We build packaging machines and small robots, and we want our own servo motor for their fast axes. It is an industrial AC servo motor with a holding brake and a multi-turn absolute encoder. We need 12,000 a year and aim for a factory cost of 380 euros.

On our 460 V drive it must give 2.2 kW at 5000 rpm, 6.55 Nm at stall and 19.8 Nm for a few seconds. It runs in dry, dusty halls (IP50) at up to 40 °C, bolted to an aluminium plate 300 mm square and 12 mm thick. Rotor inertia must stay below 0.0005 kg m². A belt pulls 500 N sideways at the middle of the shaft end, and the bearings should last 20,000 hours at full speed.

When power fails, the brake must hold 10.2 Nm, and the held shaft may have no more than 1° of play. The drive has 24 V for the brake, an input for winding over-temperature, and a 9 V encoder input for 1024 sine and cosine periods a turn and 4096 turns.

The mount is IEC 60072 FF115: a 95 mm pilot and four 10 mm holes on a 115 mm circle. The shaft end is 19 k6 x 40 mm, with a 6 x 6 x 25 mm key and an M6 thread. Our cables have M23 quick-lock plugs, one for power and one for feedback. Both outlets must turn 180° by hand.

Keep the flange within 110 mm square, the height with outlets within 155 mm, and the length behind the mounting face within 270 mm, outlets included and plugs not. The mass limit is 8.5 kg.

A contract motor shop will build it. Its casting dies and moulds have no side slides, and it allows no shrink fit tighter than 0.1 mm on the diameter.

---

**What the axis asks**

At full speed the torque is 2200 W / 524 rad/s = 4.2 Nm, so stall sets the winding's heat and 19.8 Nm sets the strength. The belt loads the front bearing with more than its own 500 N. Everything else is a fight for length: motor, brake, two bearings and encoder share 270 mm.

**Torque inside a 98 mm square**

1. *Permanent magnets on the rotor.* The rotor is 51.1 mm across and the stack 76.3 mm long. Stall torque over twice that volume is 21 kPa of shear at the gap. An unfanned induction motor gives about 10 kPa. Even with a rotor scaled up to the 110 mm flange, its stack would be about 127 mm long and the motor about 295 mm. It loses.

2. *Twelve separate teeth, eight poles.* A one-piece stator must be wound by a needle through slot mouths 2.2 mm wide. Single teeth are wound from outside, quickly and tightly, which suits the cost aim. They then close into a ring of 52 mm bore. Each carries 29 turns of 1 mm copper wire, and four coils in series make a phase. With an estimated 0.91 mWb a tooth, torque is 1.5 x 4 x 116 x 0.00091 = 0.63 Nm per peak ampere. Stall needs 7.3 A rms.

3. *Thin sheet only where the flux alternates.* At 5000 rpm the stator sees 333 Hz, so it takes 0.35 mm M270-35A. The rotor's flux is steady, so cheaper 0.5 mm M400-50A serves there.

4. *Crowned magnets.* Twenty-four NdFeB pieces, 4 mm thick in the middle, sit in three rows. The R14 crown keeps cogging to an estimated 0.06 Nm. Glass tape holds them: at 5000 rpm they load it with 11 MPa, and it bears hundreds. The running gap is 0.45 mm. Inertia: the core with the shaft inside it gives about 0.00018 kg m², the magnets 0.25 kg x (23 mm)² = 0.00013, and the rest under 0.0001.

**A housing that lets go when hot**

5. *Extrusion, not a casting.* A cast barrel 171 mm long with 1° of draft would be 3 mm thicker at one end on each side. An extrusion in 6063-T6 has no draft and a cheap die. Its corner flutes clear the mounting screws. Apart from the holes and the bore's lead-in, the thinnest wall, behind the flutes at the rear bore, is 3.3 mm.

6. *Shrink fit plus bond plus pin.* Aluminium outgrows steel by about 0.001 mm per kelvin on 89 mm, so the permitted 0.1 mm is gone near 119 °C. A 0.2 mm fit would last, but the shop doesn't allow it. A retaining compound for 200 °C therefore carries heat and torque. A 3 mm steel pin backs it up: 19.8 Nm at 44.5 mm is 445 N, or 63 MPa in shear, where mild steel yields at about 135.

**Belt pull and heat growth at the bearings**

7. *Fixed in front, floating behind.* The load sits 34.3 mm ahead of the front bearing's middle, and the bearings are 167.7 mm apart. The front one carries 500 x 202 / 167.7 = 602 N, about 610 N with rotor weight. A 6204 of 12.8 kN lasts about 31,000 h at 5000 rpm. Retaining rings lock it. The rear 6203 slides in its bore under a wave washer, because housing and shaft grow differently.

8. *Shaft in C45.* The standard end sets its size. The step up to 20 mm lies level with the mounting face; level with the pilot's front it would leave 37.2 of the 40 mm. At the 19 mm ring groove the belt gives 20 MPa in bending, or 60 with a notch factor of 3; C45 endures about 250.

**A brake between winding and rear bearing**

9. *Behind the stator.* In front, its leads would have to pass a stator that fills the housing. Behind it, the phase leads have to pass the brake, so the brake has notches for two ducts.

10. *Springs on, current off, two friction faces.* Six springs of 98 N press 588 N. Two faces at 29.6 mm with a friction of 0.3 hold 2 x 0.3 x 588 x 0.0296 = 10.4 Nm. One face would need 1150 N of spring, more than the coil's estimated 930 N of hot pull. The air gap is 0.15 mm, set by three spacers.

11. *Floating disc on a spline.* Flank play gives 23 arc minutes and the armature's guides 10 more.

**Getting wires past the brake unseen**

12. *Ducts with sockets.* Loose leads could reach the disc while the rear shield goes on blind. Two ducts stand in the potting and hold sockets that rise through windows in the shield. A third socket sits on the brake. The bought M23 elbows come wired, and their plugs drop through 17 mm holes. A connection ring, a circuit board with heavy copper, joins the coils. Three thermal switches, one a phase, feed the drive's input. Earth has its own lug on the shield.

13. *Bought encoder.* It sits on a 1:10 taper. A thin spring arm stops its body turning and lets it follow the shaft's run-out.

**How each family is made**

- Both shields and the encoder cover: A380, die-cast along the shaft, so no slides are needed. Seats are turned, the connector platform is milled.
- Housing: sawn, bored, tapped.
- Laminations: stamped and interlocked in the die. First sheets are pierced there, so finished stacks come apart.
- Shaft: turned, milled, ground between centres.
- Tooth caps and phase duct: moulded PBT-GF30. Sensor duct: sawn phenolic tube.
- Brake body: turned S235. Armature and end plate: blanked and ground. Spacers: turned 303. Hub: sintered. Disc: pressed phenolic friction compound, faced.
- Balance rings: turned 6061-T6. Brake springs: coiled spring steel. Connection ring: six-layer FR4 board.
- Torque arm: stamped 301. Gasket: cut nitrile sheet.
- Bought: magnets, bearings, rings, wave washer, O-rings, brake coil, encoder, connectors, plugs, switches, slot liners, glass tape, potting resin, keys, pins, labels, screws.

**Order of assembly**

1. Insulate and wind the teeth, then close them round a mandrel.
2. Solder on the ring and switches; fit the ducts and sockets.
3. Heat the pinned housing, lower it over the stator with compound, and pot both ends.
4. Press core and balance rings on the shaft; glue and wrap the magnets. Shrink on the brake hub, balance, magnetise.
5. Fit the front shield and bearing to the rotor, guide the rotor in, and tighten eight M4 screws. This joint carries the motor's weight and torque; the rear one has four.
6. Build the brake on the rear shield. Free it with 24 V, mesh the spline with the shaft centred through the empty bearing seat, and slide the shield home.
7. Add the wave washer, press on the rear bearing from behind, and fit its ring.
8. Mount the connectors, mate the plugs, fit the earth lug.
9. Fit the encoder, set its zero, close the cover, label and test.

The encoder and plugs can be reached under the cover's four screws.

**Check against the brief**

| Target | Verdict |
|---|---|
| 6.55 Nm stall, 19.8 Nm peak, 2.2 kW at 5000 rpm | to be tested; rests on the flux estimate |
| 40 °C on the plate | to be tested; estimates are up to 126 °C in the winding and 112 °C at the encoder, whose order must name a higher limit |
| Inertia 0.0005 kg m² | met, about 0.0004 |
| 500 N, 20,000 h | fatigue life met, about 31,000 h; grease life to be tested |
| Brake 10.2 Nm | to be tested; needs a friction of 0.30 new, 0.31 worn. The disc's compound is specified for at least 0.35, which holds 0.35 / 0.31 x 10.2 = 11.5 Nm once worn |
| 1° of play when held | met, 0.55°; the rest leaves 0.14 mm at the spline for tolerances and wear |
| Drive inputs, 24 V, encoder signals | inputs and signals met: 9 V, 1024 periods, 4096 turns, switches on two contacts; the brake's release on 24 V rests on an estimated pull and is to be tested |
| FF115 mount | met: 95 mm pilot, four 10 mm holes on 115 mm |
| Shaft end 19 k6 x 40 mm, key, M6 | met, 40 mm from the tip to the step, undercut included |
| M23 outlets, 180° | met: each swings 180° on its own side |
| Flange 110 mm | met, 98.3 mm |
| Height 155 mm | met, 138.5 mm |
| Length 270 mm | met, 224 mm to the cover, 243 mm at the outlets' widest swing |
| 8.5 kg | met, 7.3 kg |
| IP50 | to be tested; only the bearing's own seal closes the shaft |
| No slides, 0.1 mm shrink | met: all dies and moulds open along one line; the tightest fit is 89.1 - 89.0 = 0.1 mm, so tolerances may only loosen it |
| 12,000 a year | to be tested on the line; processes are chosen for it |
| 380 euros | not costed, so not shown: quotes and labour must be summed before release; separate teeth, the extrusion and the cheaper rotor sheet serve it |

Weak spots still open: drawing off the rear shield strips the rear bearing, which must then be renewed; the buyer must say if service allows it. The hot stator relies on its bond, whose strength after ageing in that heat must be tested. The case may pass 100 °C, so it carries a caution label. A label stops no burn, so the motor's instructions call for a guard on the machine, open to the air, wherever hands can reach the case; whether the machines can carry one is still to be asked. The brake frees up to an estimated gap of 0.33 mm, which leaves as little as 0.14 mm for wear; the number of emergency stops this allows must be worked out and put to the buyer.

design.py (build123d, millimetres) builds the pieces and their assembly, and ends with product, the parts list, where each made piece names the folder of its shop programs. Its other words: bodies: what moves as one, the first standing still; joins: how the copies of a body hold; joints: a tree, each at 0 in the pose drawn; after: joints that move first; holds_by: the pair that keeps a setting, or hand, or load; flexible: thin and springy; stops: copies that meet at the end of a range; springs: their two ends; cables: drawn only; order: each copy with the way it comes from, and how far; show: about six seconds of the product at work; stands: false if it is held, hung or bolted down; mounted: what a wall, door or bench holds; in_place: wound, tied or threaded where it sits; carries: the load of its use; yearly: how many are made in a year; spec: the ratings, loads, sizes and flows of such a product; drives: what moves each axis; tools: tool points with their payload. Part 1 of 2:

FILE: design.py
"""Low-inertia AC servo motor, 460 V, 2.2 kW at 5000 rpm, with holding brake and multi-turn encoder.

Round pieces have z along the shaft, rearward, and y up. A size that ends in _AT is measured from the mounting face.
"""
import math

from build123d import *


# ---------------------------------------------------------------- general
STOCK = 0.5  # on the machined faces of castings
LEAD_IN = 0.5
SPIGOT_PLAY = 0.04
M3_CLEAR, M4_CLEAR, M4_SINK = 3.4, 4.5, 9.2
PITCH = {3: 0.5, 4: 0.7, 6: 1.0}
CORD, GROOVE_W, GROOVE_DEEP = 1.5, 2.0, 1.15  # O-rings, squeezed 23 %
DOWEL_D, DOWEL_L, DOWEL_DEEP = 3, 8, 4.5

# ---------------------------------------------------------------- front shield: flange FF115 of IEC 60072
FLANGE, FLANGE_T, FLANGE_R = 98.3, 10.2, 5
BOLT_CIRCLE, BOLT_HOLE = 115, 10
PILOT_D, PILOT_H, PILOT_BORE = 95, 2.8, 83
NOSE_D, SEAL_SEAT_D, SEAL_FLOOR_AT = 59.5, 52, 3.5  # the seat takes a lip seal 20 x 52, whose lip must run behind the shaft's step
RIB_W, RIB_AT, POCKET_AT = 17.5, 0.5, 7
SCREW_OUT, SCREW_ASIDE, NOTCH_AT = 44.3, 25.3, 6.8
NOTCH = [(51, 13.6, 0), (51, 30.6, 0), (33.4, 28.7, 4.5)]  # leaves 8.3 at the seat for a head of 7
RELIEF_L, RELIEF_IN = 13, 44.3
FRONT_HUB_D, FRONT_HUB_AT, FRONT_LIP_D = 56, 23.5, 41
SPIGOT_L, SPIGOT_WALL, SPIGOT_LAND = 6, 4, 2
FRONT_DOWEL = (13, -45.6)

# ---------------------------------------------------------------- bearings: bore, inner ring, outer ring's bore, outside, width
FRONT_BEARING = (20, 28.6, 29.2, 47, 14)  # 6204
REAR_BEARING = (17, 24.4, 24.9, 40, 12)  # 6203
FRONT_BEARING_AT, REAR_BEARING_AT = 7.3, 176
FRONT_SHOULDER_AT, REAR_RING_AT = FRONT_BEARING_AT + FRONT_BEARING[4], REAR_BEARING_AT + REAR_BEARING[4]
BORE_RING_D, BORE_RING_T, BORE_GROOVE_W = 49.5, 1.75, 1.85  # DIN 472, 47
SHAFT_RING_D, SHAFT_RING_T, SHAFT_GROOVE_W = 19, 1.2, 1.3  # DIN 471, 20
REAR_RING_D, REAR_RING_T, REAR_GROOVE_W = 16.2, 1, 1.1  # DIN 471, 17
WAVE_H, WAVE_T, WAVE_PRESS = 2, 0.5, 0.2

# ---------------------------------------------------------------- housing
BODY, FLAT, FLAT_R, FLUTE_R = 98, 63, 5, 9
SIDE_GROOVE = (11.5, 19.7, 22.3)  # inner edge, bottom and outer edge, from the middle
SIDE_GROOVE_DEEP, GROOVE_RUN_OUT = 4.5, 3  # the grooves run out in the rear shield's plate
REAR_AT = 181
HOUSING_L = REAR_AT - FLANGE_T
FRONT_BORE, STATOR_BORE, REAR_BORE = 88, 89, 90
HOUSING_TAP, HOUSING_DRILL = 10.5, 14
STATOR_PIN_AT, STATOR_PIN_L = 107, 6  # it clocks the stator and lies under the rating label
CAUTION_LABEL, CAUTION_AT = (37, 20), 143.5
RATING_LABEL, RATING_AT = (70, 46), 135
LABEL_T = 0.15

# ---------------------------------------------------------------- rear shield and cover: half outlines as (x, y, radius)
PLATE_T, REAR_L, FLOOR_T, END_AT = 4.5, 37.5, 3.5, 224
PLATFORM = FLANGE / 2
REAR_PLATE = [(FLAT / 2, -FLANGE / 2, FLAT_R), (FLAT / 2, -FLAT / 2, FLUTE_R), (FLANGE / 2, -FLAT / 2, 1.5),
              (FLANGE / 2, FLAT / 2, 1.5), (35.5, FLAT / 2, 4), (35.5, 50.2, 2)]
REAR_ROOT = [(20, -48.7, 2), (20.8, -42.4, 3), (35.2, -31, 3), (48.3, -31, 1.5), (48.7, -14.3, 20),
             (48.7, 14.3, 3), (47, 20.3, 1.5), (42.3, 20.8, 3), (35, 31, 3), (35, 49.9, 2)]
REAR_RIM = [(19, -47.8, 2), (20.2, -42, 3), (37.5, -28, 3), (46.5, -26, 1.5), (47.8, -13.8, 20),
            (47.8, 13.8, 3), (46, 19, 1.5), (41.9, 20.2, 3), (34.4, 30.6, 3), (34.4, 49.4, 2)]
CEILING, CEILING_RIB = 45, 41  # four ribs keep the connectors' screw holes blind
REAR_ROOM = [(16, -44.3, 2.5), (17, -40.1, 3), (35.9, -24.8, 3), (43.3, -23.1, 2.5), (44.3, -13.6, 20), (44.3, 11, 5), (30.9, 29.5, 3),
             (30.9, CEILING_RIB, 1.5), (27.9, CEILING_RIB, 1), (27.9, CEILING, 1.5), (9.5, CEILING, 1.5), (9.5, CEILING_RIB, 2),
             (4.5, CEILING_RIB, 2), (4.5, CEILING, 1.5)]
COVER_PITCH, BOSS_D, COVER_TAP, COVER_DRILL = 54, 8, 8.5, 12
BOSS_CORE_D, BOSS_CORE_DEEP = 5, 15
GASKET_T, GASKET_SET, COVER_WALL, COVER_LIP, COVER_RECESS = 1, 0.8, 2.5, 2.5, 70
COVER_RIM, GASKET_ROOM = 1, 0.3  # the rim stops on the shield and sets the squeeze
COVER_CROWN = (0.95, 0.97)  # the cover's back, as a share of its rim's width and height
COVER_AT = REAR_AT + REAR_L
COVER_H = END_AT - COVER_AT
REAR_HUB_D, REAR_HUB_END = 48, 7.5  # bored right through: the bearing goes in last, from behind
EARTH, EARTH_H = (-35, 12), 10

# ---------------------------------------------------------------- lead ducts, inner sockets and plugs
POWER_WAY, FEEDBACK_WAY, BRAKE_WAY, DUCT_R, BRAKE_LEAD_R = 113, 62, 145, 36.7, 28.8
WIDE_SOCKET, ROUND_SOCKET, WIDE_TAIL, ROUND_TAIL = (15, 7), (7, 7), (13, 5), (4, 4)  # each plug passes through a wire hole
SOCKET_L, SOCKET_TAIL_L, SOCKET_WALL, PLUG_NOSE, PLUG_GRIP, PHASE_PITCH = 15.5, 4, 1, 8, 5, 4.2
WAYS = {  # angle, radius, section, tail, width of the key
    "phase": (POWER_WAY, DUCT_R, WIDE_SOCKET, WIDE_TAIL, 2),
    "sensor": (FEEDBACK_WAY, DUCT_R, ROUND_SOCKET, ROUND_TAIL, 2),
    "brake": (BRAKE_WAY, BRAKE_LEAD_R, ROUND_SOCKET, ROUND_TAIL, 1),
}
DUCT_FOOT, DUCT_FOOT_R, DUCT_WALL, DUCT_ARCH = (18, 11), 38.3, 1, (5, 1.5)
WINDOW_PLAY, WINDOW_DRAFT = 0.3, 5

# ---------------------------------------------------------------- stator
LAMINATIONS, LAMINATION_T = 218, 0.35
STACK_AT, STACK_L = 36, LAMINATIONS * LAMINATION_T
STACK_END_AT = STACK_AT + STACK_L
TEETH, STATOR_ID = 12, 52
# The housing is shrunk on at 150 C over a retaining compound for 200 C. The fit alone is gone at 119 C, and sooner with tolerances; then each
# tooth follows the housing on its bond, which passes the heat and bears 0.3 MPa of magnetic pull. The stator pin alone can take the peak torque.
SHRINK_FIT = 0.1
TOOTH_W, TOOTH_TIP, SLOT_IN, SLOT_OUT = 8, (6, 26.7), 28, 38.5
TONGUE_R, TONGUE_D, PEG_R, PEG_D = 42.2, 1.6, 40.6, 2
BACK_GROOVE_W, BACK_GROOVE_R = DOWEL_D + 0.2, 42.8  # the winder holds the tooth by it; the lowest takes the stator pin
INTERLOCK_D, INTERLOCK_H, INTERLOCK_FIT = 1.5, 0.2, 0.02  # half-sheared pegs, by which the die stacks the sheets
TOOTH_INTERLOCKS = [(0, 29.5), (0, 36.5)]  # on the tooth's middle line, so that they enclose no flux
LINER_T, LINER_OVER = 0.25, 3  # the paper stands out of the stack and laps the caps: 3 of creepage from wire to iron
CROWN_R, CROWN_UP = TOOTH_W / 2 + LINER_T, LINER_OVER  # the wire bends beyond the paper's end
CAP_WALL, CAP_INNER, CAP_OUTER = 1.5, (8.6, 10.5), (19, 16.8)  # the coil walls: wide, high
WIRE_D, ENAMEL, WIRE_PITCH, LAYER_BULGE = 1.0, 0.01, 1.1, 0.45
LAYERS = [range(8, -1, -1), range(8), range(7, -1, -1), range(4)]  # rows in the order wound: 29 turns
RING_ID, RING_OD, RING_T = 54.4, 88, 2
RING_AT = STACK_END_AT + CAP_OUTER[1]
TAIL = CAP_OUTER[1] + RING_T + 1
TAIL_HOLE, PHASE_HOLE, SIGNAL_HOLE, LEAD_R = 1.2, 1.8, 0.8, 41
POWER_LEAD, SWITCH_LEAD = 2.4, 1.1
PHASE_ANGLES = [POWER_WAY + a for a in (-8, 0, 8)]
SWITCH, SWITCH_R, SWITCH_LEGS = (8, 8, 2.5), 34, [(-2.5, 3), (2.5, 3)]
SWITCH_TEETH = (10, 9, 8)  # one coil of each phase
SWITCH_ANGLES = [FEEDBACK_WAY + a for a in (-2, 2)]
FRONT_POTTING, REAR_POTTING = 13.8, TAIL + 1

# ---------------------------------------------------------------- rotor
CORE_SHEETS, CORE_SHEET_T, CORE_INTERLOCK_H = 153, 0.5, 0.3
CORE_L = CORE_SHEETS * CORE_SHEET_T
CORE_END_AT = STACK_AT + CORE_L
POLES, MAGNET_ROWS, MAGNET_L, MAGNET_ARC = 8, 3, 25.4, 37
MAGNET_CROWN = 14  # radius of the back: 4 thick in the middle and 3 at the edges, which leaves 0.06 N m of cogging, 0.9 % of the stall torque
CORE_BORE, CORE_D, MAGNET_D, WRAP_T, CORE_FIT = 28, 42.5, 50.5, 0.3, 0.04
CORE_RIB, CORE_HOLE, CORE_HOLE_R = (2.8, 1), 3.5, 17.5
CORE_KEYWAY, CORE_TAB = 1.4, (5.7, 1.2)  # the tab drives the core, and clocks one pole to the drive key
BALANCE_D, BALANCE_T, WRAP_LAP = 50, 5, 4
BALANCE_BORE = CORE_BORE + CORE_FIT - 0.08  # shrunk on; 0.04 is left at 130 C

# ---------------------------------------------------------------- brake
BRAKE_D, BRAKE_BORE, BRAKE_PCD, BRAKE_SCREW_PCD = 88, 25, 72, 70
END_PLATE_T, END_PLATE_BORE, ARMATURE_T = 3.8, 45, 5.6
DISC_T, DISC_D, LINING_ID, DISC_RELIEF, DISC_COLLAR_D, DISC_COLLAR_H = 4.6, 64, 54, 0.5, 43.5, 1.8
DISC_PARTING = (DISC_T - DISC_RELIEF - DISC_COLLAR_H) / 2  # in the middle of the teeth
END_PLATE_SHEET, ARMATURE_SHEET, DISC_STOCK = 4, 6, 0.3  # before grinding and facing
AIR_GAP, BRAKE_BODY_L, BRAKE_PILOT_H = 0.15, 24, 1.5
BRAKE_BACK_AT = REAR_BEARING_AT - WAVE_H - BRAKE_PILOT_H  # the wave washer sits on the brake's pilot
POLE_AT = BRAKE_BACK_AT - BRAKE_BODY_L
ARMATURE_AT = POLE_AT - AIR_GAP - ARMATURE_T
DISC_AT = ARMATURE_AT - DISC_T
BRAKE_AT = DISC_AT - END_PLATE_T
DUCT_L = BRAKE_BACK_AT - RING_AT - RING_T
BRAKE_NOTCHES, BRAKE_NOTCH_R, BRAKE_NOTCH_CORNER = [(POWER_WAY, 19.5), (FEEDBACK_WAY, 9.5)], 32, 4.5  # angle, width: the ducts pass here
COIL_ID, COIL_OD, COIL_DEEP = 45, 62, 18.5
SPACER_D, SPACER_BORE, SPACER_L, GUIDE_HOLE = 7, 4.2, POLE_AT - DISC_AT, 7.1
SPRINGS, SPRING_D, SPRING_WIRE, SPRING_L, SPRING_FREE, SPRING_COILS, SPRING_POCKET = 6, 7, 1.3, 16, 21, 8, 7.5
SPRING_ANGLE, SPACER_ANGLES, BRAKE_SCREW_ANGLES = 18, (40, 160, 280), (90, 210, 330)
BRAKE_TAP, BRAKE_DRILL = 10, 13
SPLINE_MODULE, SPLINE_TEETH, SPLINE_PLAY = 1.5, 24, 0.06  # on each flank: 23 arc minutes of backlash, 33 with the armature's play
HUB_AT, HUB_L, HUB_BORE, HUB_FIT, HUB_KEY_L, HUB_KEYWAY = 126, 16, 22, 0.03, 14, 2.8  # shrunk on over its key, against a shoulder

# ---------------------------------------------------------------- encoder
ENCODER_D, ENCODER_AT, ENCODER_L, ENCODER_BASE, ENCODER_BOARD = 50, 194, 24, 9, 14
ENCODER_HOLES, SOCKET_ANGLE, PLUG_R = 38, 68, 27
TAPER_D, TAPER_AT, TAPER = 12, 191, 1 / 10
ARM_T, ARM_BEND_R, ARM_W, ARM_RISE, ARM_LEG, ARM_TIP = 0.3, 1.2, 14, 7, 26.7, 38
ARM_SHIM = (3, 6, 1)  # DIN 988; two hold the arm off the encoder, so that it flexes both ways
ARM_AT = ENCODER_AT - ARM_SHIM[2] - ARM_T
ARM_D, ARM_BORE, ARM_HOLES, ARM_TAP, ARM_DRILL = 46, 24, 66, 7, 10

# ---------------------------------------------------------------- shaft: end 19 k6 x 40 of IEC 60072, key of DIN 6885, centre hole DIN 332 D
SHAFT_D, SHAFT_OUT, SHAFT_END_AT, K_FIT = 19, 40, 202, 0.01
KEY_W, KEY_L, KEY_DEEP, KEY_AT, KEY_TURN = 6, 25, 3.5, -23, -120
KEYWAY_W = KEY_W - 0.03  # P9
END_TAPS = {"front": (6, 16, 21), "rear": (4, 10, 14)}  # thread, its depth, drilled depth
COLLAR_AT = STACK_AT - BALANCE_T
SHAFT_STEPS = [  # diameter, from, to
    (SHAFT_D + K_FIT, -SHAFT_OUT, 0),  # the full 40, back to the mounting face
    (FRONT_BEARING[0] + K_FIT, 0, FRONT_SHOULDER_AT),
    (26, FRONT_SHOULDER_AT, COLLAR_AT - 3),
    (32, COLLAR_AT - 3, COLLAR_AT),
    (CORE_BORE + CORE_FIT, COLLAR_AT, CORE_END_AT + BALANCE_T + 1),
    (25, CORE_END_AT + BALANCE_T + 1, HUB_AT),
    (HUB_BORE + HUB_FIT, HUB_AT, HUB_AT + HUB_L + 1),
    (21, HUB_AT + HUB_L + 1, REAR_BEARING_AT),
    (REAR_BEARING[0] + K_FIT, REAR_BEARING_AT, REAR_RING_AT + 2.5),
]
SHAFT_GROOVES = [  # the seat's diameter, the groove's, from, width
    (FRONT_BEARING[0], SHAFT_RING_D, FRONT_BEARING_AT - SHAFT_GROOVE_W, SHAFT_GROOVE_W),
    (REAR_BEARING[0], REAR_RING_D, REAR_RING_AT, REAR_GROOVE_W),
]
KEYWAYS = [  # diameter, middle, length, depth
    (SHAFT_D, KEY_AT, KEY_L, KEY_DEEP),
    (CORE_BORE, STACK_AT + CORE_L / 2 + 3, CORE_L + 14, CORE_KEYWAY),  # open to the rear
    (HUB_BORE, HUB_AT + HUB_L / 2, HUB_KEY_L, KEY_DEEP),
]
SHAFT_CHAMFER, CENTRE_LAND = 0.4, 0.8
UNDERCUT_AT, UNDERCUT_FLAT, UNDERCUT_R, UNDERCUT_D = -1.2, 1, 1, 18.5  # run-out for the grinding wheel at the shoulder

# ---------------------------------------------------------------- connectors, M23 x 1
SWIVEL_AT, SWIVEL_ASIDE, POWER_TURN = 201, 19, -15
BASE, BASE_T, BASE_HOLES, BASE_H, WIRE_HOLE, BASE_SEAL = 30, 3, 24, 12, 17, 20  # the screws' heads stand clear of the column
COLUMN_D, BARREL_D, BARREL_UP, BARREL_L, SLEEVE_D, CONNECTOR_L = 28, 26, 27, 27.5, 23, 41
BASE_TAP, BASE_DRILL = 6, 6.8
INSERT_D, INSERT_FROM, INSERT_L, PIN_FROM, PIN_L = 20, 18, 10, 15, 22

AXIS_HEIGHT = FLANGE / 2
ON_FLOOR = (Align.CENTER, Align.CENTER, Align.MIN)


# ================================================================ patterns and sketches
def polar(radius, angle):
    return radius * math.cos(math.radians(angle)), radius * math.sin(math.radians(angle))


def on_tooth(k, x, y):
    """A point of the top tooth, carried round to tooth k."""
    return polar(math.hypot(x, y), math.degrees(math.atan2(y, x)) + k * 360 / TEETH)


def four(x, y):
    return [(x, y), (-x, y), (-x, -y), (x, -y)]


def both_sides(half):
    return half + [(-x, y, r) for x, y, r in reversed(half)]


BOLTS = four(*polar(BOLT_CIRCLE / 2, 45))
FRONT_SCREWS = four(SCREW_OUT, SCREW_ASIDE) + four(SCREW_ASIDE, SCREW_OUT)
REAR_SCREWS = four(SCREW_OUT, SCREW_ASIDE)[:2] + four(SCREW_ASIDE, SCREW_OUT)[2:]
REAR_DOWEL = (SCREW_OUT, -SCREW_ASIDE)
COVER_SCREWS = four(COVER_PITCH / 2, COVER_PITCH / 2)
BRAKE_SCREWS = [polar(BRAKE_SCREW_PCD / 2, a) for a in BRAKE_SCREW_ANGLES]
SPACERS = [polar(BRAKE_PCD / 2, a) for a in SPACER_ANGLES]
SPRING_SEATS = [polar(BRAKE_PCD / 2, SPRING_ANGLE + k * 360 / SPRINGS) for k in range(SPRINGS)]
CORE_INTERLOCKS = [polar(CORE_HOLE_R, 180 / POLES + k * 90) for k in range(4)]
ARM_SCREWS = [(ARM_HOLES / 2, 0), (-ARM_HOLES / 2, 0)]
ARM_SEAT = ARM_AT + ARM_RISE - REAR_AT
ENCODER_SCREWS = [(0, ENCODER_HOLES / 2), (0, -ENCODER_HOLES / 2)]
BASE_SCREWS = four(BASE_HOLES / 2, BASE_HOLES / 2)
POWER_PINS = [(5.4, 0.5), (2, 4.6), (-2, 4.6), (-5.4, 0.5)]  # A, B, C, D
BRAKE_PINS = [(1.6, -5.8), (-1.6, -5.8), (4.6, -3.8), (-4.6, -3.8), (0, -1.5)]  # F, G and three spare
FEEDBACK_PINS = [polar(6.8, 90 + k * 360 / 11) for k in range(11)] + [polar(3.4, 90 + k * 72) for k in range(5)] + [(0, 0)]
# Each turn of a coil: its distance from the tooth's middle, from the shaft's axis, and the centre of its rear bend.
TURNS = [(CROWN_R + WIRE_D / 2 + ENAMEL + layer * WIRE_PITCH, SLOT_OUT - LINER_T - (row + 0.5) * WIRE_PITCH,
          STACK_L + CROWN_UP + (2 * layer + (row == rows[-1])) * LAYER_BULGE)
         for layer, rows in enumerate(LAYERS) for row in rows]
COIL_START, COIL_END = (-TURNS[0][0], TURNS[0][1]), TURNS[-1][:2]
SWITCH_PADS = [on_tooth(k, x, SWITCH_R + y) for k in SWITCH_TEETH for x, y in SWITCH_LEGS]
PHASE_PADS, SENSOR_PADS = [polar(LEAD_R, a) for a in PHASE_ANGLES], [polar(DUCT_R, a) for a in SWITCH_ANGLES]
HOUSING_QUARTER = [(BODY / 2, SIDE_GROOVE[0], 1), (BODY / 2 - SIDE_GROOVE_DEEP, SIDE_GROOVE[1], 1), (BODY / 2, SIDE_GROOVE[2], 0.6),
                   (BODY / 2, FLAT / 2, 1), (FLAT / 2, FLAT / 2, FLUTE_R), (FLAT / 2, BODY / 2, FLAT_R)]
HOUSING_SECTION = both_sides([(x, -y, r) for x, y, r in reversed(HOUSING_QUARTER)] + HOUSING_QUARTER)


def turned(*points):
    """The half section (r, z) of a body of revolution."""
    with BuildSketch(Plane.XZ) as section:
        Polygon(*points, align=None)
    return section.sketch


def ring_section(bore, outside, start, end, edge=0.0):
    """The half section of a ring, with chamfered edges."""
    a, b = bore / 2, outside / 2
    if not edge:
        return turned((a, start), (b, start), (b, end), (a, end))
    return turned((a + edge, start), (b - edge, start), (b, start + edge), (b, end - edge),
                  (b - edge, end), (a + edge, end), (a, end - edge), (a, start + edge))


def outline(corners, z=0.0):
    """A polygon of (x, y, radius) at height z."""
    with BuildSketch(Plane.XY.offset(z)) as shape:
        Polygon(*[c[:2] for c in corners], align=None)
        for radius in sorted({c[2] for c in corners} - {0}):
            fillet([v for v in shape.vertices() if any(r == radius and math.hypot(v.X - x, v.Y - y) < 0.001 for x, y, r in corners)], radius)
    return shape.sketch


def discs(places, diameter, z=0.0):
    with BuildSketch(Plane.XY.offset(z)) as shape:
        with Locations(*places):
            Circle(diameter / 2)
    return shape.sketch


def oval(size, grow=0.0, z=0.0):
    """A slot of that length and width, or a circle if they are equal, larger by grow all round."""
    with BuildSketch(Plane.XY.offset(z)) as shape:
        if size[0] > size[1]:
            SlotOverall(size[0] + 2 * grow, size[1] + 2 * grow)
        else:
            Circle(size[1] / 2 + grow)
    return shape.sketch


def on_way(name, z=0.0):
    """A place on the line of a duct and its socket; y points away from the shaft."""
    angle, radius = WAYS[name][:2]
    return Rot(0, 0, angle - 90) * Pos(0, radius, z)


def level_edges(part, z):
    return [edge for edge in part.edges() if all(abs((edge @ t).Z - z) < 0.001 for t in (0, 0.5, 1))]


def blind_hole(diameter, depth, drill, drilled):
    """A tapped or reamed hole from z = 0 toward +z, with the drill's point."""
    with BuildPart() as hole:
        revolve(turned((0, 0), (diameter / 2, 0), (diameter / 2, depth), (drill / 2, depth), (drill / 2, drilled), (0, drilled + 0.3 * drill)), Axis.Z)
    return hole.part


def tapped(size, depth, drilled):
    return blind_hole(size, depth, size - PITCH[size], drilled)


def dowel_hole():
    return blind_hole(DOWEL_D, DOWEL_DEEP, DOWEL_D - 0.2, DOWEL_DEEP + 0.2)


def facing(places, z, way=1):
    """Places at height z whose own z points rearward (1) or forward (-1)."""
    return [Location((x, y, z), (0, 0 if way > 0 else 180, 0)) for x, y in places]


def spline_outline(grow):
    """The brake's involute spline, 30 degrees, larger by grow on each flank and by twice that at root and tip."""
    pitch_r = SPLINE_MODULE * SPLINE_TEETH / 2
    base_r = pitch_r * math.cos(math.radians(30))
    radii = [pitch_r - 0.7 * SPLINE_MODULE + 2 * grow, pitch_r, pitch_r + 0.5 * SPLINE_MODULE + 2 * grow]
    unrolled = [math.tan(math.acos(base_r / r)) - math.acos(base_r / r) for r in radii]
    half = [math.degrees((math.pi * SPLINE_MODULE / 4 + grow) / pitch_r + unrolled[1] - u) for u in unrolled]
    step = 360 / SPLINE_TEETH
    with BuildSketch() as shape:
        with BuildLine():
            for k in range(SPLINE_TEETH):
                rising, falling = ([polar(r, k * step + side * a) for r, a in zip(radii, half)] for side in (-1, 1))
                ThreePointArc(*rising)
                Line(rising[2], falling[2])
                ThreePointArc(*falling)
                Line(falling[0], polar(radii[0], (k + 1) * step - half[0]))
        make_face()
    return shape.sketch


# ================================================================ front shield
def front_casting():
    front, back, spigot = -PILOT_H - STOCK, FLANGE_T + STOCK, FRONT_BORE / 2
    nose, moat = NOSE_D / 2, PILOT_BORE / 2
    middle = (nose + moat) / 2
    with BuildPart() as casting:
        with BuildSketch(Plane.XY.offset(back)):
            RectangleRounded(FLANGE, FLANGE, FLANGE_R)
        extrude(amount=-back - STOCK, taper=1.5)
        # pilot, bearing hub and spigot
        revolve(turned((0, front), (PILOT_D / 2 + 0.4, front), (PILOT_D / 2 + 0.6, -STOCK), (0, -STOCK)), Axis.Z)
        revolve(turned((0, back), (FRONT_HUB_D / 2 + 1, back), (FRONT_HUB_D / 2, back + 1), (FRONT_HUB_D / 2 - 0.7, FRONT_HUB_AT), (0, FRONT_HUB_AT)), Axis.Z)
        revolve(turned((spigot - SPIGOT_WALL - 0.5, back), (spigot + 0.7, back), (spigot + 0.4, back + SPIGOT_L), (spigot - SPIGOT_WALL, back + SPIGOT_L)), Axis.Z)
        # the moat between nose and pilot, and four pockets between its ribs
        revolve(turned((nose - 0.1, front), (moat + 0.1, front), (moat - 0.25, RIB_AT), (nose + 0.25, RIB_AT)), Axis.Z, mode=Mode.SUBTRACT)
        with BuildSketch(Plane.XY.offset(RIB_AT)) as pockets:
            Circle(moat - 0.25)
            Circle(nose + 0.25, mode=Mode.SUBTRACT)
            for angle in (45, 135):
                Rectangle(FLANGE, RIB_W, rotation=angle, mode=Mode.SUBTRACT)
            fillet(pockets.vertices(), 1.5)
        extrude(amount=POCKET_AT - RIB_AT, taper=4, mode=Mode.SUBTRACT)
        fillet(level_edges(casting.part, POCKET_AT), 0.8)
        # the ribs are cored from behind
        with BuildSketch(Plane.XY.offset(back)):
            with PolarLocations(middle - 1.2, 4, 45):
                RectangleRounded(8, 11, 2.5)
        extrude(amount=RIB_AT - POCKET_AT, taper=4, mode=Mode.SUBTRACT)
        with BuildSketch(Plane.XY.offset(back)):  # and so are the roots of the ears
            with PolarLocations(spigot + 2.3, 4, 45):
                SlotOverall(17, 2.8, rotation=90)
        extrude(amount=-5.5, taper=4.5, mode=Mode.SUBTRACT)
        extrude(discs(four(*FRONT_DOWEL) + four(*FRONT_DOWEL[::-1]), 2.7, back), amount=-3.5, taper=5.5, mode=Mode.SUBTRACT)
        # terraces on one rib, ejector marks on the others
        terraces = turned((nose - 1, -1.8), (nose + 1.1, -1.8), (nose + 1.4, -0.7), (nose + 2.4, -0.7), (nose + 2.7, RIB_AT), (nose - 1, RIB_AT))
        revolve(terraces.rotate(Axis.Z, 120), Axis.Z, 30)
        marks = [polar(middle, rib + a) for rib in (45, 225, 315) for a in (-7, 7)]
        extrude(discs(marks, 6, RIB_AT), amount=0.3, taper=20, mode=Mode.SUBTRACT)
        # screw notches, each with a relief in the pilot
        notch = outline(NOTCH, front)
        for k in range(4):
            for hand in (notch, outline([(x, -y, r) for x, y, r in reversed(NOTCH)], front)):
                extrude(hand.rotate(Axis.Z, 90 * k), amount=NOTCH_AT - front, taper=2, mode=Mode.SUBTRACT)
        with BuildSketch(Plane.XY.offset(front)):
            for x, y in FRONT_SCREWS:
                angle = math.degrees(math.atan2(y, x))
                with Locations(polar(RELIEF_IN + 4, angle)):
                    RectangleRounded(8, RELIEF_L, 2.5, rotation=angle)
        extrude(amount=PILOT_H, taper=6, mode=Mode.SUBTRACT)
        # cored bore and bolt holes
        seat, bore, lip = SEAL_SEAT_D / 2, FRONT_BEARING[3] / 2, FRONT_LIP_D / 2
        revolve(turned((0, front), (seat - 0.3, front), (seat - 0.7, SEAL_FLOOR_AT - STOCK), (bore - 0.25, SEAL_FLOOR_AT - STOCK),
                       (bore - 0.85, FRONT_SHOULDER_AT - STOCK), (lip + 0.3, FRONT_SHOULDER_AT - STOCK), (lip, FRONT_HUB_AT), (0, FRONT_HUB_AT)),
                Axis.Z, mode=Mode.SUBTRACT)
        extrude(discs(BOLTS, BOLT_HOLE - 0.6, -STOCK), amount=back + STOCK, taper=3, mode=Mode.SUBTRACT)
    return casting.part


def spigot_cut(bore, face, way):
    """What the lathe takes off round a spigot, with its O-ring groove; it stands on face, toward way."""
    r, root = (bore - SPIGOT_PLAY) / 2, bore / 2 - GROOVE_DEEP
    points = [(FLANGE, 0), (r, 0), (r, SPIGOT_LAND), (root, SPIGOT_LAND), (root, SPIGOT_LAND + GROOVE_W), (r, SPIGOT_LAND + GROOVE_W),
              (r, SPIGOT_L - LEAD_IN), (r - 2 * LEAD_IN, SPIGOT_L + LEAD_IN), (r - 2 * LEAD_IN, SPIGOT_L + 1), (FLANGE, SPIGOT_L + 1)]
    return turned(*[(radius, face + way * z) for radius, z in points])


def make_front_shield():
    seat, bore, pilot = SEAL_SEAT_D / 2, FRONT_BEARING[3] / 2, PILOT_D / 2
    with BuildPart() as shield:
        add(front_casting())
        # mounting face, pilot, seal seat and bearing seat
        revolve(turned((0, -5), (FLANGE, -5), (FLANGE, 0), (pilot, 0), (pilot, LEAD_IN - PILOT_H), (pilot - LEAD_IN, -PILOT_H),
                       (seat + LEAD_IN, -PILOT_H), (seat, LEAD_IN - PILOT_H), (seat, SEAL_FLOOR_AT), (bore + LEAD_IN, SEAL_FLOOR_AT),
                       (bore, SEAL_FLOOR_AT + LEAD_IN), (bore, FRONT_SHOULDER_AT), (0, FRONT_SHOULDER_AT)), Axis.Z, mode=Mode.SUBTRACT)
        revolve(ring_section(0, BORE_RING_D, FRONT_BEARING_AT - BORE_GROOVE_W, FRONT_BEARING_AT), Axis.Z, mode=Mode.SUBTRACT)
        revolve(spigot_cut(FRONT_BORE, FLANGE_T, 1), Axis.Z, mode=Mode.SUBTRACT)
        extrude(discs(BOLTS, BOLT_HOLE), amount=FLANGE_T, mode=Mode.SUBTRACT)
        extrude(discs(FRONT_SCREWS, M4_CLEAR), amount=FLANGE_T, mode=Mode.SUBTRACT)
        with Locations(facing([FRONT_DOWEL], FLANGE_T, -1)):
            add(dowel_hole(), mode=Mode.SUBTRACT)
    return shield.part


# ================================================================ housing
def housing_bore():
    """The bore as (r, z), from the front: spigot seat, stator seat behind its shoulder, and the wider rear part."""
    front, seat, rear = FRONT_BORE / 2, STATOR_BORE / 2, REAR_BORE / 2
    shoulder, end = STACK_AT - FLANGE_T, STACK_END_AT - FLANGE_T
    return [(front + LEAD_IN, 0), (front, 1.2), (front, shoulder), (seat, shoulder), (seat, end), (rear, end + 2),
            (rear, HOUSING_L - 1.2), (rear + LEAD_IN, HOUSING_L)]


def make_housing():
    with BuildPart() as housing:
        extrude(outline(HOUSING_SECTION), amount=HOUSING_L)
        revolve(turned((0, 0), *housing_bore(), (0, HOUSING_L)), Axis.Z, mode=Mode.SUBTRACT)
        with Locations(facing(FRONT_SCREWS, 0) + facing(REAR_SCREWS, HOUSING_L, -1)):
            add(tapped(4, HOUSING_TAP, HOUSING_DRILL), mode=Mode.SUBTRACT)
        with Locations(facing([FRONT_DOWEL], 0) + facing([REAR_DOWEL], HOUSING_L, -1)):
            add(dowel_hole(), mode=Mode.SUBTRACT)
        with BuildSketch(Plane.XZ):  # for the stator pin
            with Locations((0, STATOR_PIN_AT - FLANGE_T)):
                Circle(DOWEL_D / 2)
        extrude(amount=BODY / 2, mode=Mode.SUBTRACT)
    return housing.part


# ================================================================ rear shield and cover
def encoder_room(z):
    """The opening of the rear shield, round the four bosses of the cover screws."""
    with BuildSketch(Plane.XY.offset(z)) as room:
        add(outline(both_sides(REAR_ROOM)))
        with PolarLocations(math.hypot(*COVER_SCREWS[0]) + BOSS_D / 2, 4, 45):
            SlotOverall(2 * BOSS_D, BOSS_D, mode=Mode.SUBTRACT)
        roots = [v for v in room.vertices() if abs(abs(abs(v.X) - abs(v.Y)) - BOSS_D / math.sqrt(2)) < 0.01 and abs(v.X) + abs(v.Y) > COVER_PITCH + 0.1]
        fillet(roots, 1.3)
    return room.sketch


def groove_ends():
    """The four sloping run-outs of the housing's side grooves."""
    inner, bottom, outer = SIDE_GROOVE
    with BuildPart() as ends:
        mouth = [(BODY / 2 + 1, inner - 1.8, 0), (BODY / 2 + 1, outer + 0.6, 0), (BODY / 2 - SIDE_GROOVE_DEEP, bottom, 1)]
        tip = [(BODY / 2 + 0.8, bottom - 1.3, 0), (BODY / 2 + 0.8, bottom + 0.4, 0), (FLANGE / 2 - 0.05, bottom, 0.3)]
        loft([outline(mouth, -STOCK), outline(tip, GROOVE_RUN_OUT)], ruled=True)
        mirror(about=Plane.YZ)
        mirror(about=Plane.XZ)
    return ends.part


def rear_casting():
    spigot, seat, nose = REAR_BORE / 2, REAR_BEARING[3] / 2, BRAKE_BACK_AT - REAR_AT - STOCK
    with BuildPart() as casting:
        extrude(outline(both_sides(REAR_PLATE), -STOCK), amount=PLATE_T + STOCK, taper=2)
        loft([outline(both_sides(REAR_ROOT), PLATE_T), outline(both_sides(REAR_RIM), REAR_L + STOCK)], ruled=True)
        add(groove_ends(), mode=Mode.SUBTRACT)
        # encoder room, with the back of the hub, posts for the torque arm and the earth boss
        extrude(encoder_room(REAR_L + STOCK), amount=FLOOR_T - REAR_L - STOCK, taper=1.7, mode=Mode.SUBTRACT)
        extrude(discs([(0, 0)], REAR_HUB_D, FLOOR_T), amount=REAR_HUB_END - FLOOR_T, taper=10)
        extrude(discs(ARM_SCREWS, BOSS_D + 0.6, FLOOR_T), amount=ARM_SEAT - FLOOR_T, taper=3)
        extrude(discs([EARTH], BOSS_D + 1, FLOOR_T), amount=EARTH_H - FLOOR_T, taper=4)
        with BuildSketch(Plane.XY.offset(FLOOR_T)):
            with PolarLocations(33, 3, 180, 270):
                Rectangle(24, 3)
        extrude(amount=2, taper=8)
        # spigot, bearing hub and three ribbed posts for the brake
        revolve(turned((spigot - SPIGOT_WALL - 0.1, -STOCK), (spigot + 0.7, -STOCK), (spigot + 0.4, -SPIGOT_L - STOCK),
                       (spigot - SPIGOT_WALL + 0.4, -SPIGOT_L - STOCK)), Axis.Z)
        extrude(discs([(0, 0)], REAR_HUB_D + 1, -STOCK), amount=nose + STOCK, taper=3)
        extrude(discs(BRAKE_SCREWS, BOSS_D + 1.4, -STOCK), amount=nose + STOCK, taper=3)
        with BuildSketch(Plane.XY.offset(-STOCK)):
            with PolarLocations(32.5, 3, BRAKE_SCREW_ANGLES[0]):
                Rectangle(20, 3.6)
        extrude(amount=1 - SPIGOT_L, taper=5)
        revolve(turned((0, nose), (seat - 0.25, nose), (seat - 0.85, REAR_HUB_END), (0, REAR_HUB_END)), Axis.Z, mode=Mode.SUBTRACT)
        # the cover's bosses are cored from the front
        extrude(discs(COVER_SCREWS, BOSS_CORE_D, -STOCK), amount=BOSS_CORE_DEEP, taper=2.5, mode=Mode.SUBTRACT)
        # a window for each inner socket
        for name, (_, _, size, _, _) in WAYS.items():
            extrude(on_way(name, -STOCK) * oval(size, WINDOW_PLAY), amount=FLOOR_T + STOCK, taper=-WINDOW_DRAFT, mode=Mode.SUBTRACT)
    return casting.part


def make_rear_shield():
    seat, nose = REAR_BEARING[3] / 2, BRAKE_BACK_AT - REAR_AT
    platform = Plane((0, PLATFORM, SWIVEL_AT - REAR_AT), x_dir=(1, 0, 0), z_dir=(0, 1, 0))
    with BuildPart() as shield:
        add(rear_casting())
        # joint face and spigot, brake face, bearing seat, gasket face
        revolve(spigot_cut(REAR_BORE, 0, -1), Axis.Z, mode=Mode.SUBTRACT)
        revolve(turned((0, nose - 1), (FLANGE, nose - 1), (FLANGE, nose), (seat + LEAD_IN, nose), (seat, nose + LEAD_IN),
                       (seat, REAR_HUB_END - LEAD_IN), (seat + LEAD_IN, REAR_HUB_END), (0, REAR_HUB_END)), Axis.Z, mode=Mode.SUBTRACT)
        split(bisect_by=Plane.XY.offset(REAR_L), keep=Keep.BOTTOM)
        # connector platform
        split(bisect_by=platform, keep=Keep.BOTTOM)
        with BuildSketch(platform):
            with Locations((SWIVEL_ASIDE, 0), (-SWIVEL_ASIDE, 0)):
                Circle(WIRE_HOLE / 2)
        extrude(amount=CEILING_RIB - 1.5 - PLATFORM, mode=Mode.SUBTRACT)
        with Locations([Location(platform) * Pos(side * SWIVEL_ASIDE, 0) * place for side in (1, -1) for place in facing(BASE_SCREWS, 0, -1)]):
            add(tapped(3, BASE_TAP, BASE_DRILL), mode=Mode.SUBTRACT)
        extrude(discs(REAR_SCREWS + BRAKE_SCREWS, M4_CLEAR, nose), amount=PLATE_T - nose, mode=Mode.SUBTRACT)
        extrude(discs([EARTH], 4, -STOCK), amount=EARTH_H + STOCK, mode=Mode.SUBTRACT)
        with Locations(facing(COVER_SCREWS, REAR_L, -1)):
            add(tapped(4, COVER_TAP, COVER_DRILL), mode=Mode.SUBTRACT)
        with Locations(facing(ARM_SCREWS, ARM_SEAT, -1)):
            add(tapped(3, ARM_TAP, ARM_DRILL), mode=Mode.SUBTRACT)
        with Locations(facing([REAR_DOWEL], 0)):
            add(dowel_hole(), mode=Mode.SUBTRACT)
    return shield.part


def inside_rim(inset):
    with BuildSketch() as shape:
        add(outline(both_sides(REAR_RIM)))
        offset(amount=-inset)
    return shape.sketch


def make_cover_gasket():
    with BuildPart() as gasket:
        extrude(inside_rim(COVER_RIM + GASKET_ROOM), amount=GASKET_T)
        extrude(encoder_room(0), amount=GASKET_T, mode=Mode.SUBTRACT)
        extrude(discs(COVER_SCREWS, M4_CLEAR), amount=GASKET_T, mode=Mode.SUBTRACT)
    return gasket.part


def cover_casting():
    with BuildPart() as cover:
        crown = [(x * COVER_CROWN[0], y * COVER_CROWN[1], r) for x, y, r in REAR_RIM]
        land = [(x * 0.999, y * 0.999, r) for x, y, r in REAR_RIM]
        loft([outline(both_sides(REAR_RIM)), outline(both_sides(land), GASKET_SET + 1), outline(both_sides(crown), COVER_H)], ruled=True)
        extrude(inside_rim(COVER_RIM), amount=GASKET_SET, taper=10, mode=Mode.SUBTRACT)
        extrude(discs([(0, 0)], COVER_RECESS, GASKET_SET), amount=COVER_H - COVER_WALL - GASKET_SET, taper=30, mode=Mode.SUBTRACT)
        fillet(level_edges(cover.part, COVER_H - COVER_WALL), 2)
        # five lips locate it in the opening
        with BuildSketch(Plane.XY.offset(GASKET_SET)):
            with Locations((SWIVEL_ASIDE, CEILING - 1.2), (-SWIVEL_ASIDE, CEILING - 1.2)):
                SlotOverall(10, 2)
            with Locations((0, REAR_ROOM[0][1] + 1.2)):
                SlotOverall(24, 2)
            with Locations((REAR_ROOM[4][0] - 1.2, 0), (1.2 - REAR_ROOM[4][0], 0)):
                SlotOverall(18, 2, rotation=90)
        extrude(amount=-COVER_LIP, taper=6)
    return cover.part


def countersunk(depth):
    """A hole for a countersunk M4 screw, from z = 0 toward +z."""
    with BuildPart() as hole:
        revolve(turned((0, 0), (M4_SINK / 2, 0), (M4_CLEAR / 2, (M4_SINK - M4_CLEAR) / 2), (M4_CLEAR / 2, depth), (0, depth)), Axis.Z)
    return hole.part


def make_encoder_cover():
    with BuildPart() as cover:
        add(cover_casting())
        with Locations(facing(COVER_SCREWS, COVER_H, -1)):
            add(countersunk(COVER_H), mode=Mode.SUBTRACT)
    return cover.part


# ================================================================ shaft and rotor
def shaft_profile():
    """The shaft's outline as (r, z), from the drive end; every step has a lead-in."""
    points = []
    diameters = [0] + [d for d, _, _ in SHAFT_STEPS] + [TAPER_D]
    for before, (d, start, end), after in zip(diameters, SHAFT_STEPS, diameters[2:]):
        r, edge = d / 2, SHAFT_CHAMFER if before else 2 * SHAFT_CHAMFER
        points += [(r - edge, start), (r, start + edge)] if d > before else [(r, start)]
        points += [(r, end - edge), (r - edge, end)] if d > after else [(r, end)]
    tip = (TAPER_D - TAPER * (SHAFT_END_AT - SHAFT_CHAMFER - TAPER_AT)) / 2
    return points + [(TAPER_D / 2, SHAFT_STEPS[-1][2]), (TAPER_D / 2, TAPER_AT), (tip, SHAFT_END_AT - SHAFT_CHAMFER), (tip - SHAFT_CHAMFER, SHAFT_END_AT)]


def make_shaft():
    with BuildPart() as shaft:
        revolve(turned((0, -SHAFT_OUT), *shaft_profile(), (0, SHAFT_END_AT)), Axis.Z)
        for d, bottom, start, width in SHAFT_GROOVES:
            revolve(ring_section(bottom, d + 1, start, start + width), Axis.Z, mode=Mode.SUBTRACT)
        with BuildSketch(Plane.XZ):
            with Locations((UNDERCUT_D / 2 + UNDERCUT_R, UNDERCUT_AT)):
                SlotCenterToCenter(UNDERCUT_FLAT, 2 * UNDERCUT_R, rotation=90)
        revolve(axis=Axis.Z, mode=Mode.SUBTRACT)
        for d, middle, length, depth in KEYWAYS:
            with BuildSketch(Plane((0, d / 2 - depth, middle), x_dir=(0, 0, 1), z_dir=(0, 1, 0))):
                SlotOverall(length, KEYWAY_W)
            extrude(amount=KEY_W, mode=Mode.SUBTRACT)
        # tapped centre holes with a cone of 60 degrees
        for (size, depth, drilled), z, way in ((END_TAPS["front"], -SHAFT_OUT, 1), (END_TAPS["rear"], SHAFT_END_AT, -1)):
            mouth = size / 2 + CENTRE_LAND
            revolve(turned((0, z), (mouth, z), (0, z + way * mouth * math.sqrt(3))), Axis.Z, mode=Mode.SUBTRACT)
            with Locations(facing([(0, 0)], z, way)):
                add(tapped(size, depth, drilled), mode=Mode.SUBTRACT)
    return shaft.part


def interlocked(sheet, places, thickness, depth):
    """A sheet with a peg below and a pit above at each place."""
    with BuildPart() as lamination:
        add(sheet)
        extrude(discs(places, INTERLOCK_D + INTERLOCK_FIT), amount=-depth)
        extrude(discs(places, INTERLOCK_D, thickness), amount=-depth, mode=Mode.SUBTRACT)
    return lamination.part


def pierced(sheet, places, thickness):
    """The first sheet of a stack has holes for the next one's pegs, and so parts from the stack before."""
    with BuildPart() as lamination:
        add(sheet)
        extrude(discs(places, INTERLOCK_D), amount=thickness, mode=Mode.SUBTRACT)
    return lamination.part


def rotor_sheet():
    with BuildPart() as lamination:
        with BuildSketch():
            Circle(CORE_D / 2)
            with PolarLocations(CORE_D / 2, POLES, 180 / POLES):  # ribs that space the magnets
                RectangleRounded(2 * CORE_RIB[1], CORE_RIB[0], 0.4)
            Circle(CORE_BORE / 2, mode=Mode.SUBTRACT)
            with Locations((0, CORE_BORE / 2)):
                RectangleRounded(CORE_TAB[0], 2 * CORE_TAB[1], 0.3)
            with PolarLocations(CORE_HOLE_R, POLES):
                Circle(CORE_HOLE / 2, mode=Mode.SUBTRACT)
        extrude(amount=CORE_SHEET_T)
    return lamination.part


def make_rotor_lamination():
    return interlocked(rotor_sheet(), CORE_INTERLOCKS, CORE_SHEET_T, CORE_INTERLOCK_H)


def make_rotor_end_lamination():
    return pierced(rotor_sheet(), CORE_INTERLOCKS, CORE_SHEET_T)


def magnet_section():
    with BuildSketch() as section:
        with Locations((MAGNET_D / 2 - MAGNET_CROWN, 0)):
            Circle(MAGNET_CROWN)
        Polygon((0, 0), polar(MAGNET_D, -MAGNET_ARC / 2), polar(MAGNET_D, MAGNET_ARC / 2), align=None, mode=Mode.INTERSECT)
        Circle(CORE_D / 2, mode=Mode.SUBTRACT)
    return section.sketch


def make_magnet():
    with BuildPart() as magnet:
        extrude(magnet_section(), amount=MAGNET_L)
    return magnet.part


def plain_ring(bore, outside, length, edge=0.0):
    with BuildPart() as ring:
        revolve(ring_section(bore, outside, 0, length, edge), Axis.Z)
    return ring.part


def make_rotor_wrap():  # its resin fills the hollows between the crowns; turned to size after curing
    with BuildSketch(Plane.XY.offset(WRAP_LAP)) as hollows:
        Circle(MAGNET_D / 2 + WRAP_T)
        Circle(MAGNET_D / 2 - 1, mode=Mode.SUBTRACT)
        with PolarLocations(0, POLES):
            add(magnet_section(), mode=Mode.SUBTRACT)
    with BuildPart() as wrap:
        extrude(hollows.sketch, amount=CORE_L)
        for start in (0, WRAP_LAP + CORE_L):
            revolve(ring_section(BALANCE_D, MAGNET_D + 2 * WRAP_T, start, start + WRAP_LAP), Axis.Z)
    return wrap.part


def make_balance_ring():
    with BuildPart() as ring:
        revolve(ring_section(BALANCE_BORE, BALANCE_D, 0, BALANCE_T, LEAD_IN), Axis.Z)
    return ring.part


# ================================================================ stator
def stator_sheet():
    edge = 90 - 180 / TEETH
    slope = math.tan(math.radians(180 / TEETH))
    half = [(TOOTH_TIP[0] - 3 * slope, TOOTH_TIP[1] - 3, 0), (*TOOTH_TIP, 0.3), (TOOTH_W / 2, SLOT_IN, 0.4), (TOOTH_W / 2, SLOT_OUT, 0.4),
            (SLOT_OUT * slope, SLOT_OUT, 0), (*polar(STATOR_BORE, edge), 0)]
    with BuildPart() as lamination:
        with BuildSketch():
            add(outline(both_sides(half)))
            Circle((STATOR_BORE + SHRINK_FIT) / 2, mode=Mode.INTERSECT)
            Circle(STATOR_ID / 2, mode=Mode.SUBTRACT)
            with Locations(polar(TONGUE_R, 180 - edge)):
                Circle(TONGUE_D / 2)
            with Locations(polar(TONGUE_R, edge)):
                Circle(TONGUE_D / 2 + 0.03, mode=Mode.SUBTRACT)
            with Locations((0, PEG_R)):
                Circle(PEG_D / 2, mode=Mode.SUBTRACT)
            with Locations((0, BACK_GROOVE_R)):
                RectangleRounded(BACK_GROOVE_W, 4, 0.3, align=(Align.CENTER, Align.MIN), mode=Mode.SUBTRACT)
        extrude(amount=LAMINATION_T)
    return lamination.part


def make_stator_lamination():
    return interlocked(stator_sheet(), TOOTH_INTERLOCKS, LAMINATION_T, INTERLOCK_H)


def make_stator_end_lamination():
    return pierced(stator_sheet(), TOOTH_INTERLOCKS, LAMINATION_T)


def make_tooth_cap():  # it keeps inside the tooth's outline, so that the liners lie against it
    inner, outer = SLOT_IN, SLOT_OUT
    foot, top = TOOTH_W / 2, CROWN_UP + CROWN_R
    bend = foot - 0.05
    with BuildPart() as cap:
        # crown that the wire bends over
        with BuildSketch(Plane.XZ.offset(-inner + CAP_WALL / 2)):
            with BuildLine():
                Polyline((-bend, top - bend), (-foot, 0), (foot, 0), (bend, top - bend))
                ThreePointArc((bend, top - bend), (0, top), (-bend, top - bend))
            make_face()
        extrude(amount=inner - outer - CAP_WALL)
        with BuildSketch():
            with Locations((0, (inner + outer) / 2)):
                RectangleRounded(5, outer - inner - 1, 1.5)
        extrude(amount=top - 1.8, taper=8, mode=Mode.SUBTRACT)
        # coil walls; the outer one carries the connection ring
        for (wide, high), y in ((CAP_INNER, inner - CAP_WALL / 2), (CAP_OUTER, outer + CAP_WALL / 2)):
            with BuildSketch():
                with Locations((0, y)):
                    RectangleRounded(wide, CAP_WALL, 0.5)
            extrude(amount=high, taper=0.7)
        # foot on the yoke, with its peg
        extrude(outline(both_sides([(8.5, outer + CAP_WALL / 2, 0), (3, PEG_R + 1.8, 2)])), amount=CAP_WALL, taper=2)
        with Locations((0, PEG_R, -2.5)):
            add(plain_peg())
    return cap.part


def plain_peg():
    r = PEG_D / 2 - 0.08
    with BuildPart() as peg:
        revolve(turned((0, 0), (r - 0.3, 0), (r, 0.5), (r, 2.5), (0, 2.5)), Axis.Z)
    return peg.part


def make_slot_liner():  # its flap lies between neighbouring phases
    x, top, slope = (TOOTH_W + LINER_T) / 2, SLOT_OUT - LINER_T / 2, math.tan(math.radians(180 / TEETH))
    with BuildPart() as liner:
        with BuildSketch():
            with BuildLine():
                FilletPolyline((TOOTH_TIP[0], TOOTH_TIP[1] + 0.15), (x, SLOT_IN + 0.07), (x, top), (top * slope - 0.2, top),
                               (SLOT_IN * slope - 0.2, SLOT_IN), radius=0.3)
                offset(amount=LINER_T / 2)
            make_face()
        extrude(amount=STACK_L / 2 + LINER_OVER, both=True)
    return liner.part

def make_coil():
    with BuildPart() as coil:
        with BuildLine() as path:
            here = (*COIL_START, STACK_L + TAIL)
            for (r, y, back), following in zip(TURNS, TURNS[1:] + [None]):
                Line(here, (-r, y, -CROWN_UP))
                ThreePointArc((-r, y, -CROWN_UP), (0, y, -CROWN_UP - r), (r, y, -CROWN_UP))
                Line((r, y, -CROWN_UP), (r, y, back if following else STACK_L + TAIL))
                if following:  # the rear bend crosses over to the next row or layer
                    here = (-following[0], following[1], back)
                    TangentArc((r, y, back), here, tangent=(0, 0, 1))
        with BuildSketch(Plane.XY.offset(STACK_L + TAIL)):
            with Locations(COIL_START):
                Circle(WIRE_D / 2 + ENAMEL)
        sweep(path=path.wire(), clean=False)
    return coil.part


def make_connection_ring():
    with BuildPart() as board:
        revolve(ring_section(RING_ID, RING_OD, 0, RING_T), Axis.Z)
        for places, hole in (([on_tooth(k, *tail) for k in range(TEETH) for tail in (COIL_START, COIL_END)], TAIL_HOLE),
                             (PHASE_PADS, PHASE_HOLE), (SENSOR_PADS + SWITCH_PADS, SIGNAL_HOLE)):
            extrude(discs(places, hole), amount=RING_T, mode=Mode.SUBTRACT)
    return board.part


def make_thermal_switch():
    with BuildPart() as switch:
        with BuildSketch():
            RectangleRounded(*SWITCH[:2], 0.8)
        extrude(amount=-SWITCH[2])
        extrude(discs(SWITCH_LEGS, SIGNAL_HOLE - 0.2), amount=RING_T + 1)
    return switch.part


def duct_body(inset):
    """The phase duct's outside, or with the wall as inset its inside: from round the three pads to the socket's section."""
    with BuildPart() as body:
        with BuildSketch():
            with Locations((0, DUCT_FOOT_R - DUCT_R)):
                RectangleRounded(*[size - 2 * inset for size in DUCT_FOOT], 3.4 - inset)
        with BuildSketch(Plane.XY.offset(DUCT_L)):
            RectangleRounded(*[size - 2 * inset for size in WIDE_SOCKET], 3.4 - inset)
        loft(ruled=True)
    return body.part


def duct_core():
    """The duct's inside, with two arches at its foot through which the potting runs in over the solder joints."""
    wide, high = DUCT_ARCH
    with BuildPart() as core:
        add(duct_body(DUCT_WALL))
        with BuildSketch():
            with Locations((0, DUCT_FOOT_R - DUCT_R)):
                Rectangle(wide, DUCT_FOOT[1] + 2)
        extrude(amount=high, taper=10)
    return core.part


def make_phase_duct():  # it carries the phase leads past the brake
    with BuildPart() as duct:
        add(duct_body(0))
        add(duct_core(), mode=Mode.SUBTRACT)
    return duct.part


def make_sensor_duct():
    return plain_ring(ROUND_TAIL[0], ROUND_SOCKET[0], DUCT_L)


def inner_socket(name):  # its contacts are left out
    _, _, size, tail, _ = WAYS[name]
    with BuildPart() as socket:
        extrude(oval(size), amount=SOCKET_L)
        chamfer(level_edges(socket.part, SOCKET_L), 0.7)
        extrude(oval(tail, -0.05), amount=-SOCKET_TAIL_L)
        with Locations((0, 0, SOCKET_L)):
            add(inner_plug(name), mode=Mode.SUBTRACT)
    return socket.part


def inner_plug(name):
    _, _, size, _, key = WAYS[name]
    with BuildPart() as plug:
        extrude(oval(size, -SOCKET_WALL), amount=-PLUG_NOSE)
        chamfer(level_edges(plug.part, -PLUG_NOSE), LEAD_IN)
        with Locations((0, size[1] / 2 - SOCKET_WALL, -PLUG_NOSE)):  # keyway
            Box(key, 1.6, PLUG_NOSE, align=ON_FLOOR, mode=Mode.SUBTRACT)
        extrude(oval(size), amount=PLUG_GRIP)
        chamfer(level_edges(plug.part, PLUG_GRIP), LEAD_IN)
    return plug.part


def potting(section, rear):
    """Epoxy round one end of the coils; what soaks in between the wires and the liners is left out"""
    with BuildPart() as wound_end:
        add(make_tooth_cap())
        with BuildSketch(Plane.XZ.offset(CAP_WALL / 6 - SLOT_IN)):
            SlotCenterToCenter(2 * (TURNS[-2][2] - STACK_L if rear else CROWN_UP), 2 * COIL_END[0] + WIRE_D + 0.1, rotation=90)
        extrude(amount=SLOT_IN - SLOT_OUT - CAP_WALL / 3)
        if rear:
            extrude(discs([COIL_START, COIL_END], TAIL_HOLE, 1), amount=TAIL - 1)
    with BuildPart() as resin:
        revolve(section, Axis.Z)
        with PolarLocations(0, TEETH):
            add(wound_end.part, mode=Mode.SUBTRACT)
        with BuildSketch():
            RegularPolygon(SLOT_OUT + CAP_WALL / 3, TEETH, major_radius=False, rotation=180 / TEETH)
        extrude(amount=LINER_OVER + 0.1, mode=Mode.SUBTRACT)
        if rear:
            with Locations([Rot(0, 0, k * 360 / TEETH) * Pos(0, SWITCH_R, CAP_OUTER[1]) for k in SWITCH_TEETH]):
                add(make_thermal_switch(), mode=Mode.SUBTRACT)
            # it buries the connection ring with its solder joints, and the feet of both ducts
            ring_top = CAP_OUTER[1] + RING_T
            revolve(ring_section(RING_ID, RING_OD, CAP_OUTER[1], ring_top), Axis.Z, mode=Mode.SUBTRACT)
            add(on_way("phase", ring_top) * make_phase_duct(), mode=Mode.SUBTRACT)
            extrude(on_way("sensor", ring_top) * oval(ROUND_SOCKET), amount=DUCT_L, mode=Mode.SUBTRACT)
            extrude(discs(PHASE_PADS, POWER_LEAD + 0.1, ring_top), amount=DUCT_L, mode=Mode.SUBTRACT)
    return resin.part


def make_front_potting():  # it keeps clear of the bearing's hub
    bore, hub, low = STATOR_ID / 2 + 0.2, FRONT_HUB_D / 2, STACK_AT - FRONT_HUB_AT - 0.5
    return potting(turned((bore, 0), (FRONT_BORE / 2, 0), (FRONT_BORE / 2, FRONT_POTTING), (hub + 0.5, FRONT_POTTING), (hub, low), (bore, low)), rear=False)


def make_rear_potting():
    bore, high = STATOR_ID / 2 + 0.2, REAR_POTTING
    return potting(turned((bore, 0), (STATOR_BORE / 2, 0), (REAR_BORE / 2, 2), (REAR_BORE / 2, high), (bore, high)), rear=True)


# ================================================================ brake
def brake_body_profile():
    """The outside of the magnet body as (r, z), from the pole face to the pilot that enters the bearing seat."""
    r, pilot, top = BRAKE_D / 2, (REAR_BEARING[3] - SPIGOT_PLAY) / 2, BRAKE_BODY_L + BRAKE_PILOT_H
    return [(r - 0.3, 0), (r, 0.3), (r, BRAKE_BODY_L - 1.5), (r - 1.5, BRAKE_BODY_L), (pilot, BRAKE_BODY_L), (pilot, top - 0.3), (pilot - 0.3, top)]


def brake_notches():
    with BuildSketch() as notches:
        for angle, width in BRAKE_NOTCHES:
            with PolarLocations(BRAKE_NOTCH_R, 1, angle):
                RectangleRounded(20, width, BRAKE_NOTCH_CORNER, align=(Align.MIN, Align.CENTER))
    return notches.sketch


def brake_plate_outline(bore):
    with BuildSketch() as plate:
        Circle(BRAKE_D / 2)
        add(brake_notches(), mode=Mode.SUBTRACT)
        fillet([v for v in plate.vertices() if v.Y > 1 and math.hypot(v.X, v.Y) > BRAKE_D / 2 - 0.01], 3)
        Circle(bore / 2, mode=Mode.SUBTRACT)
    return plate.sketch
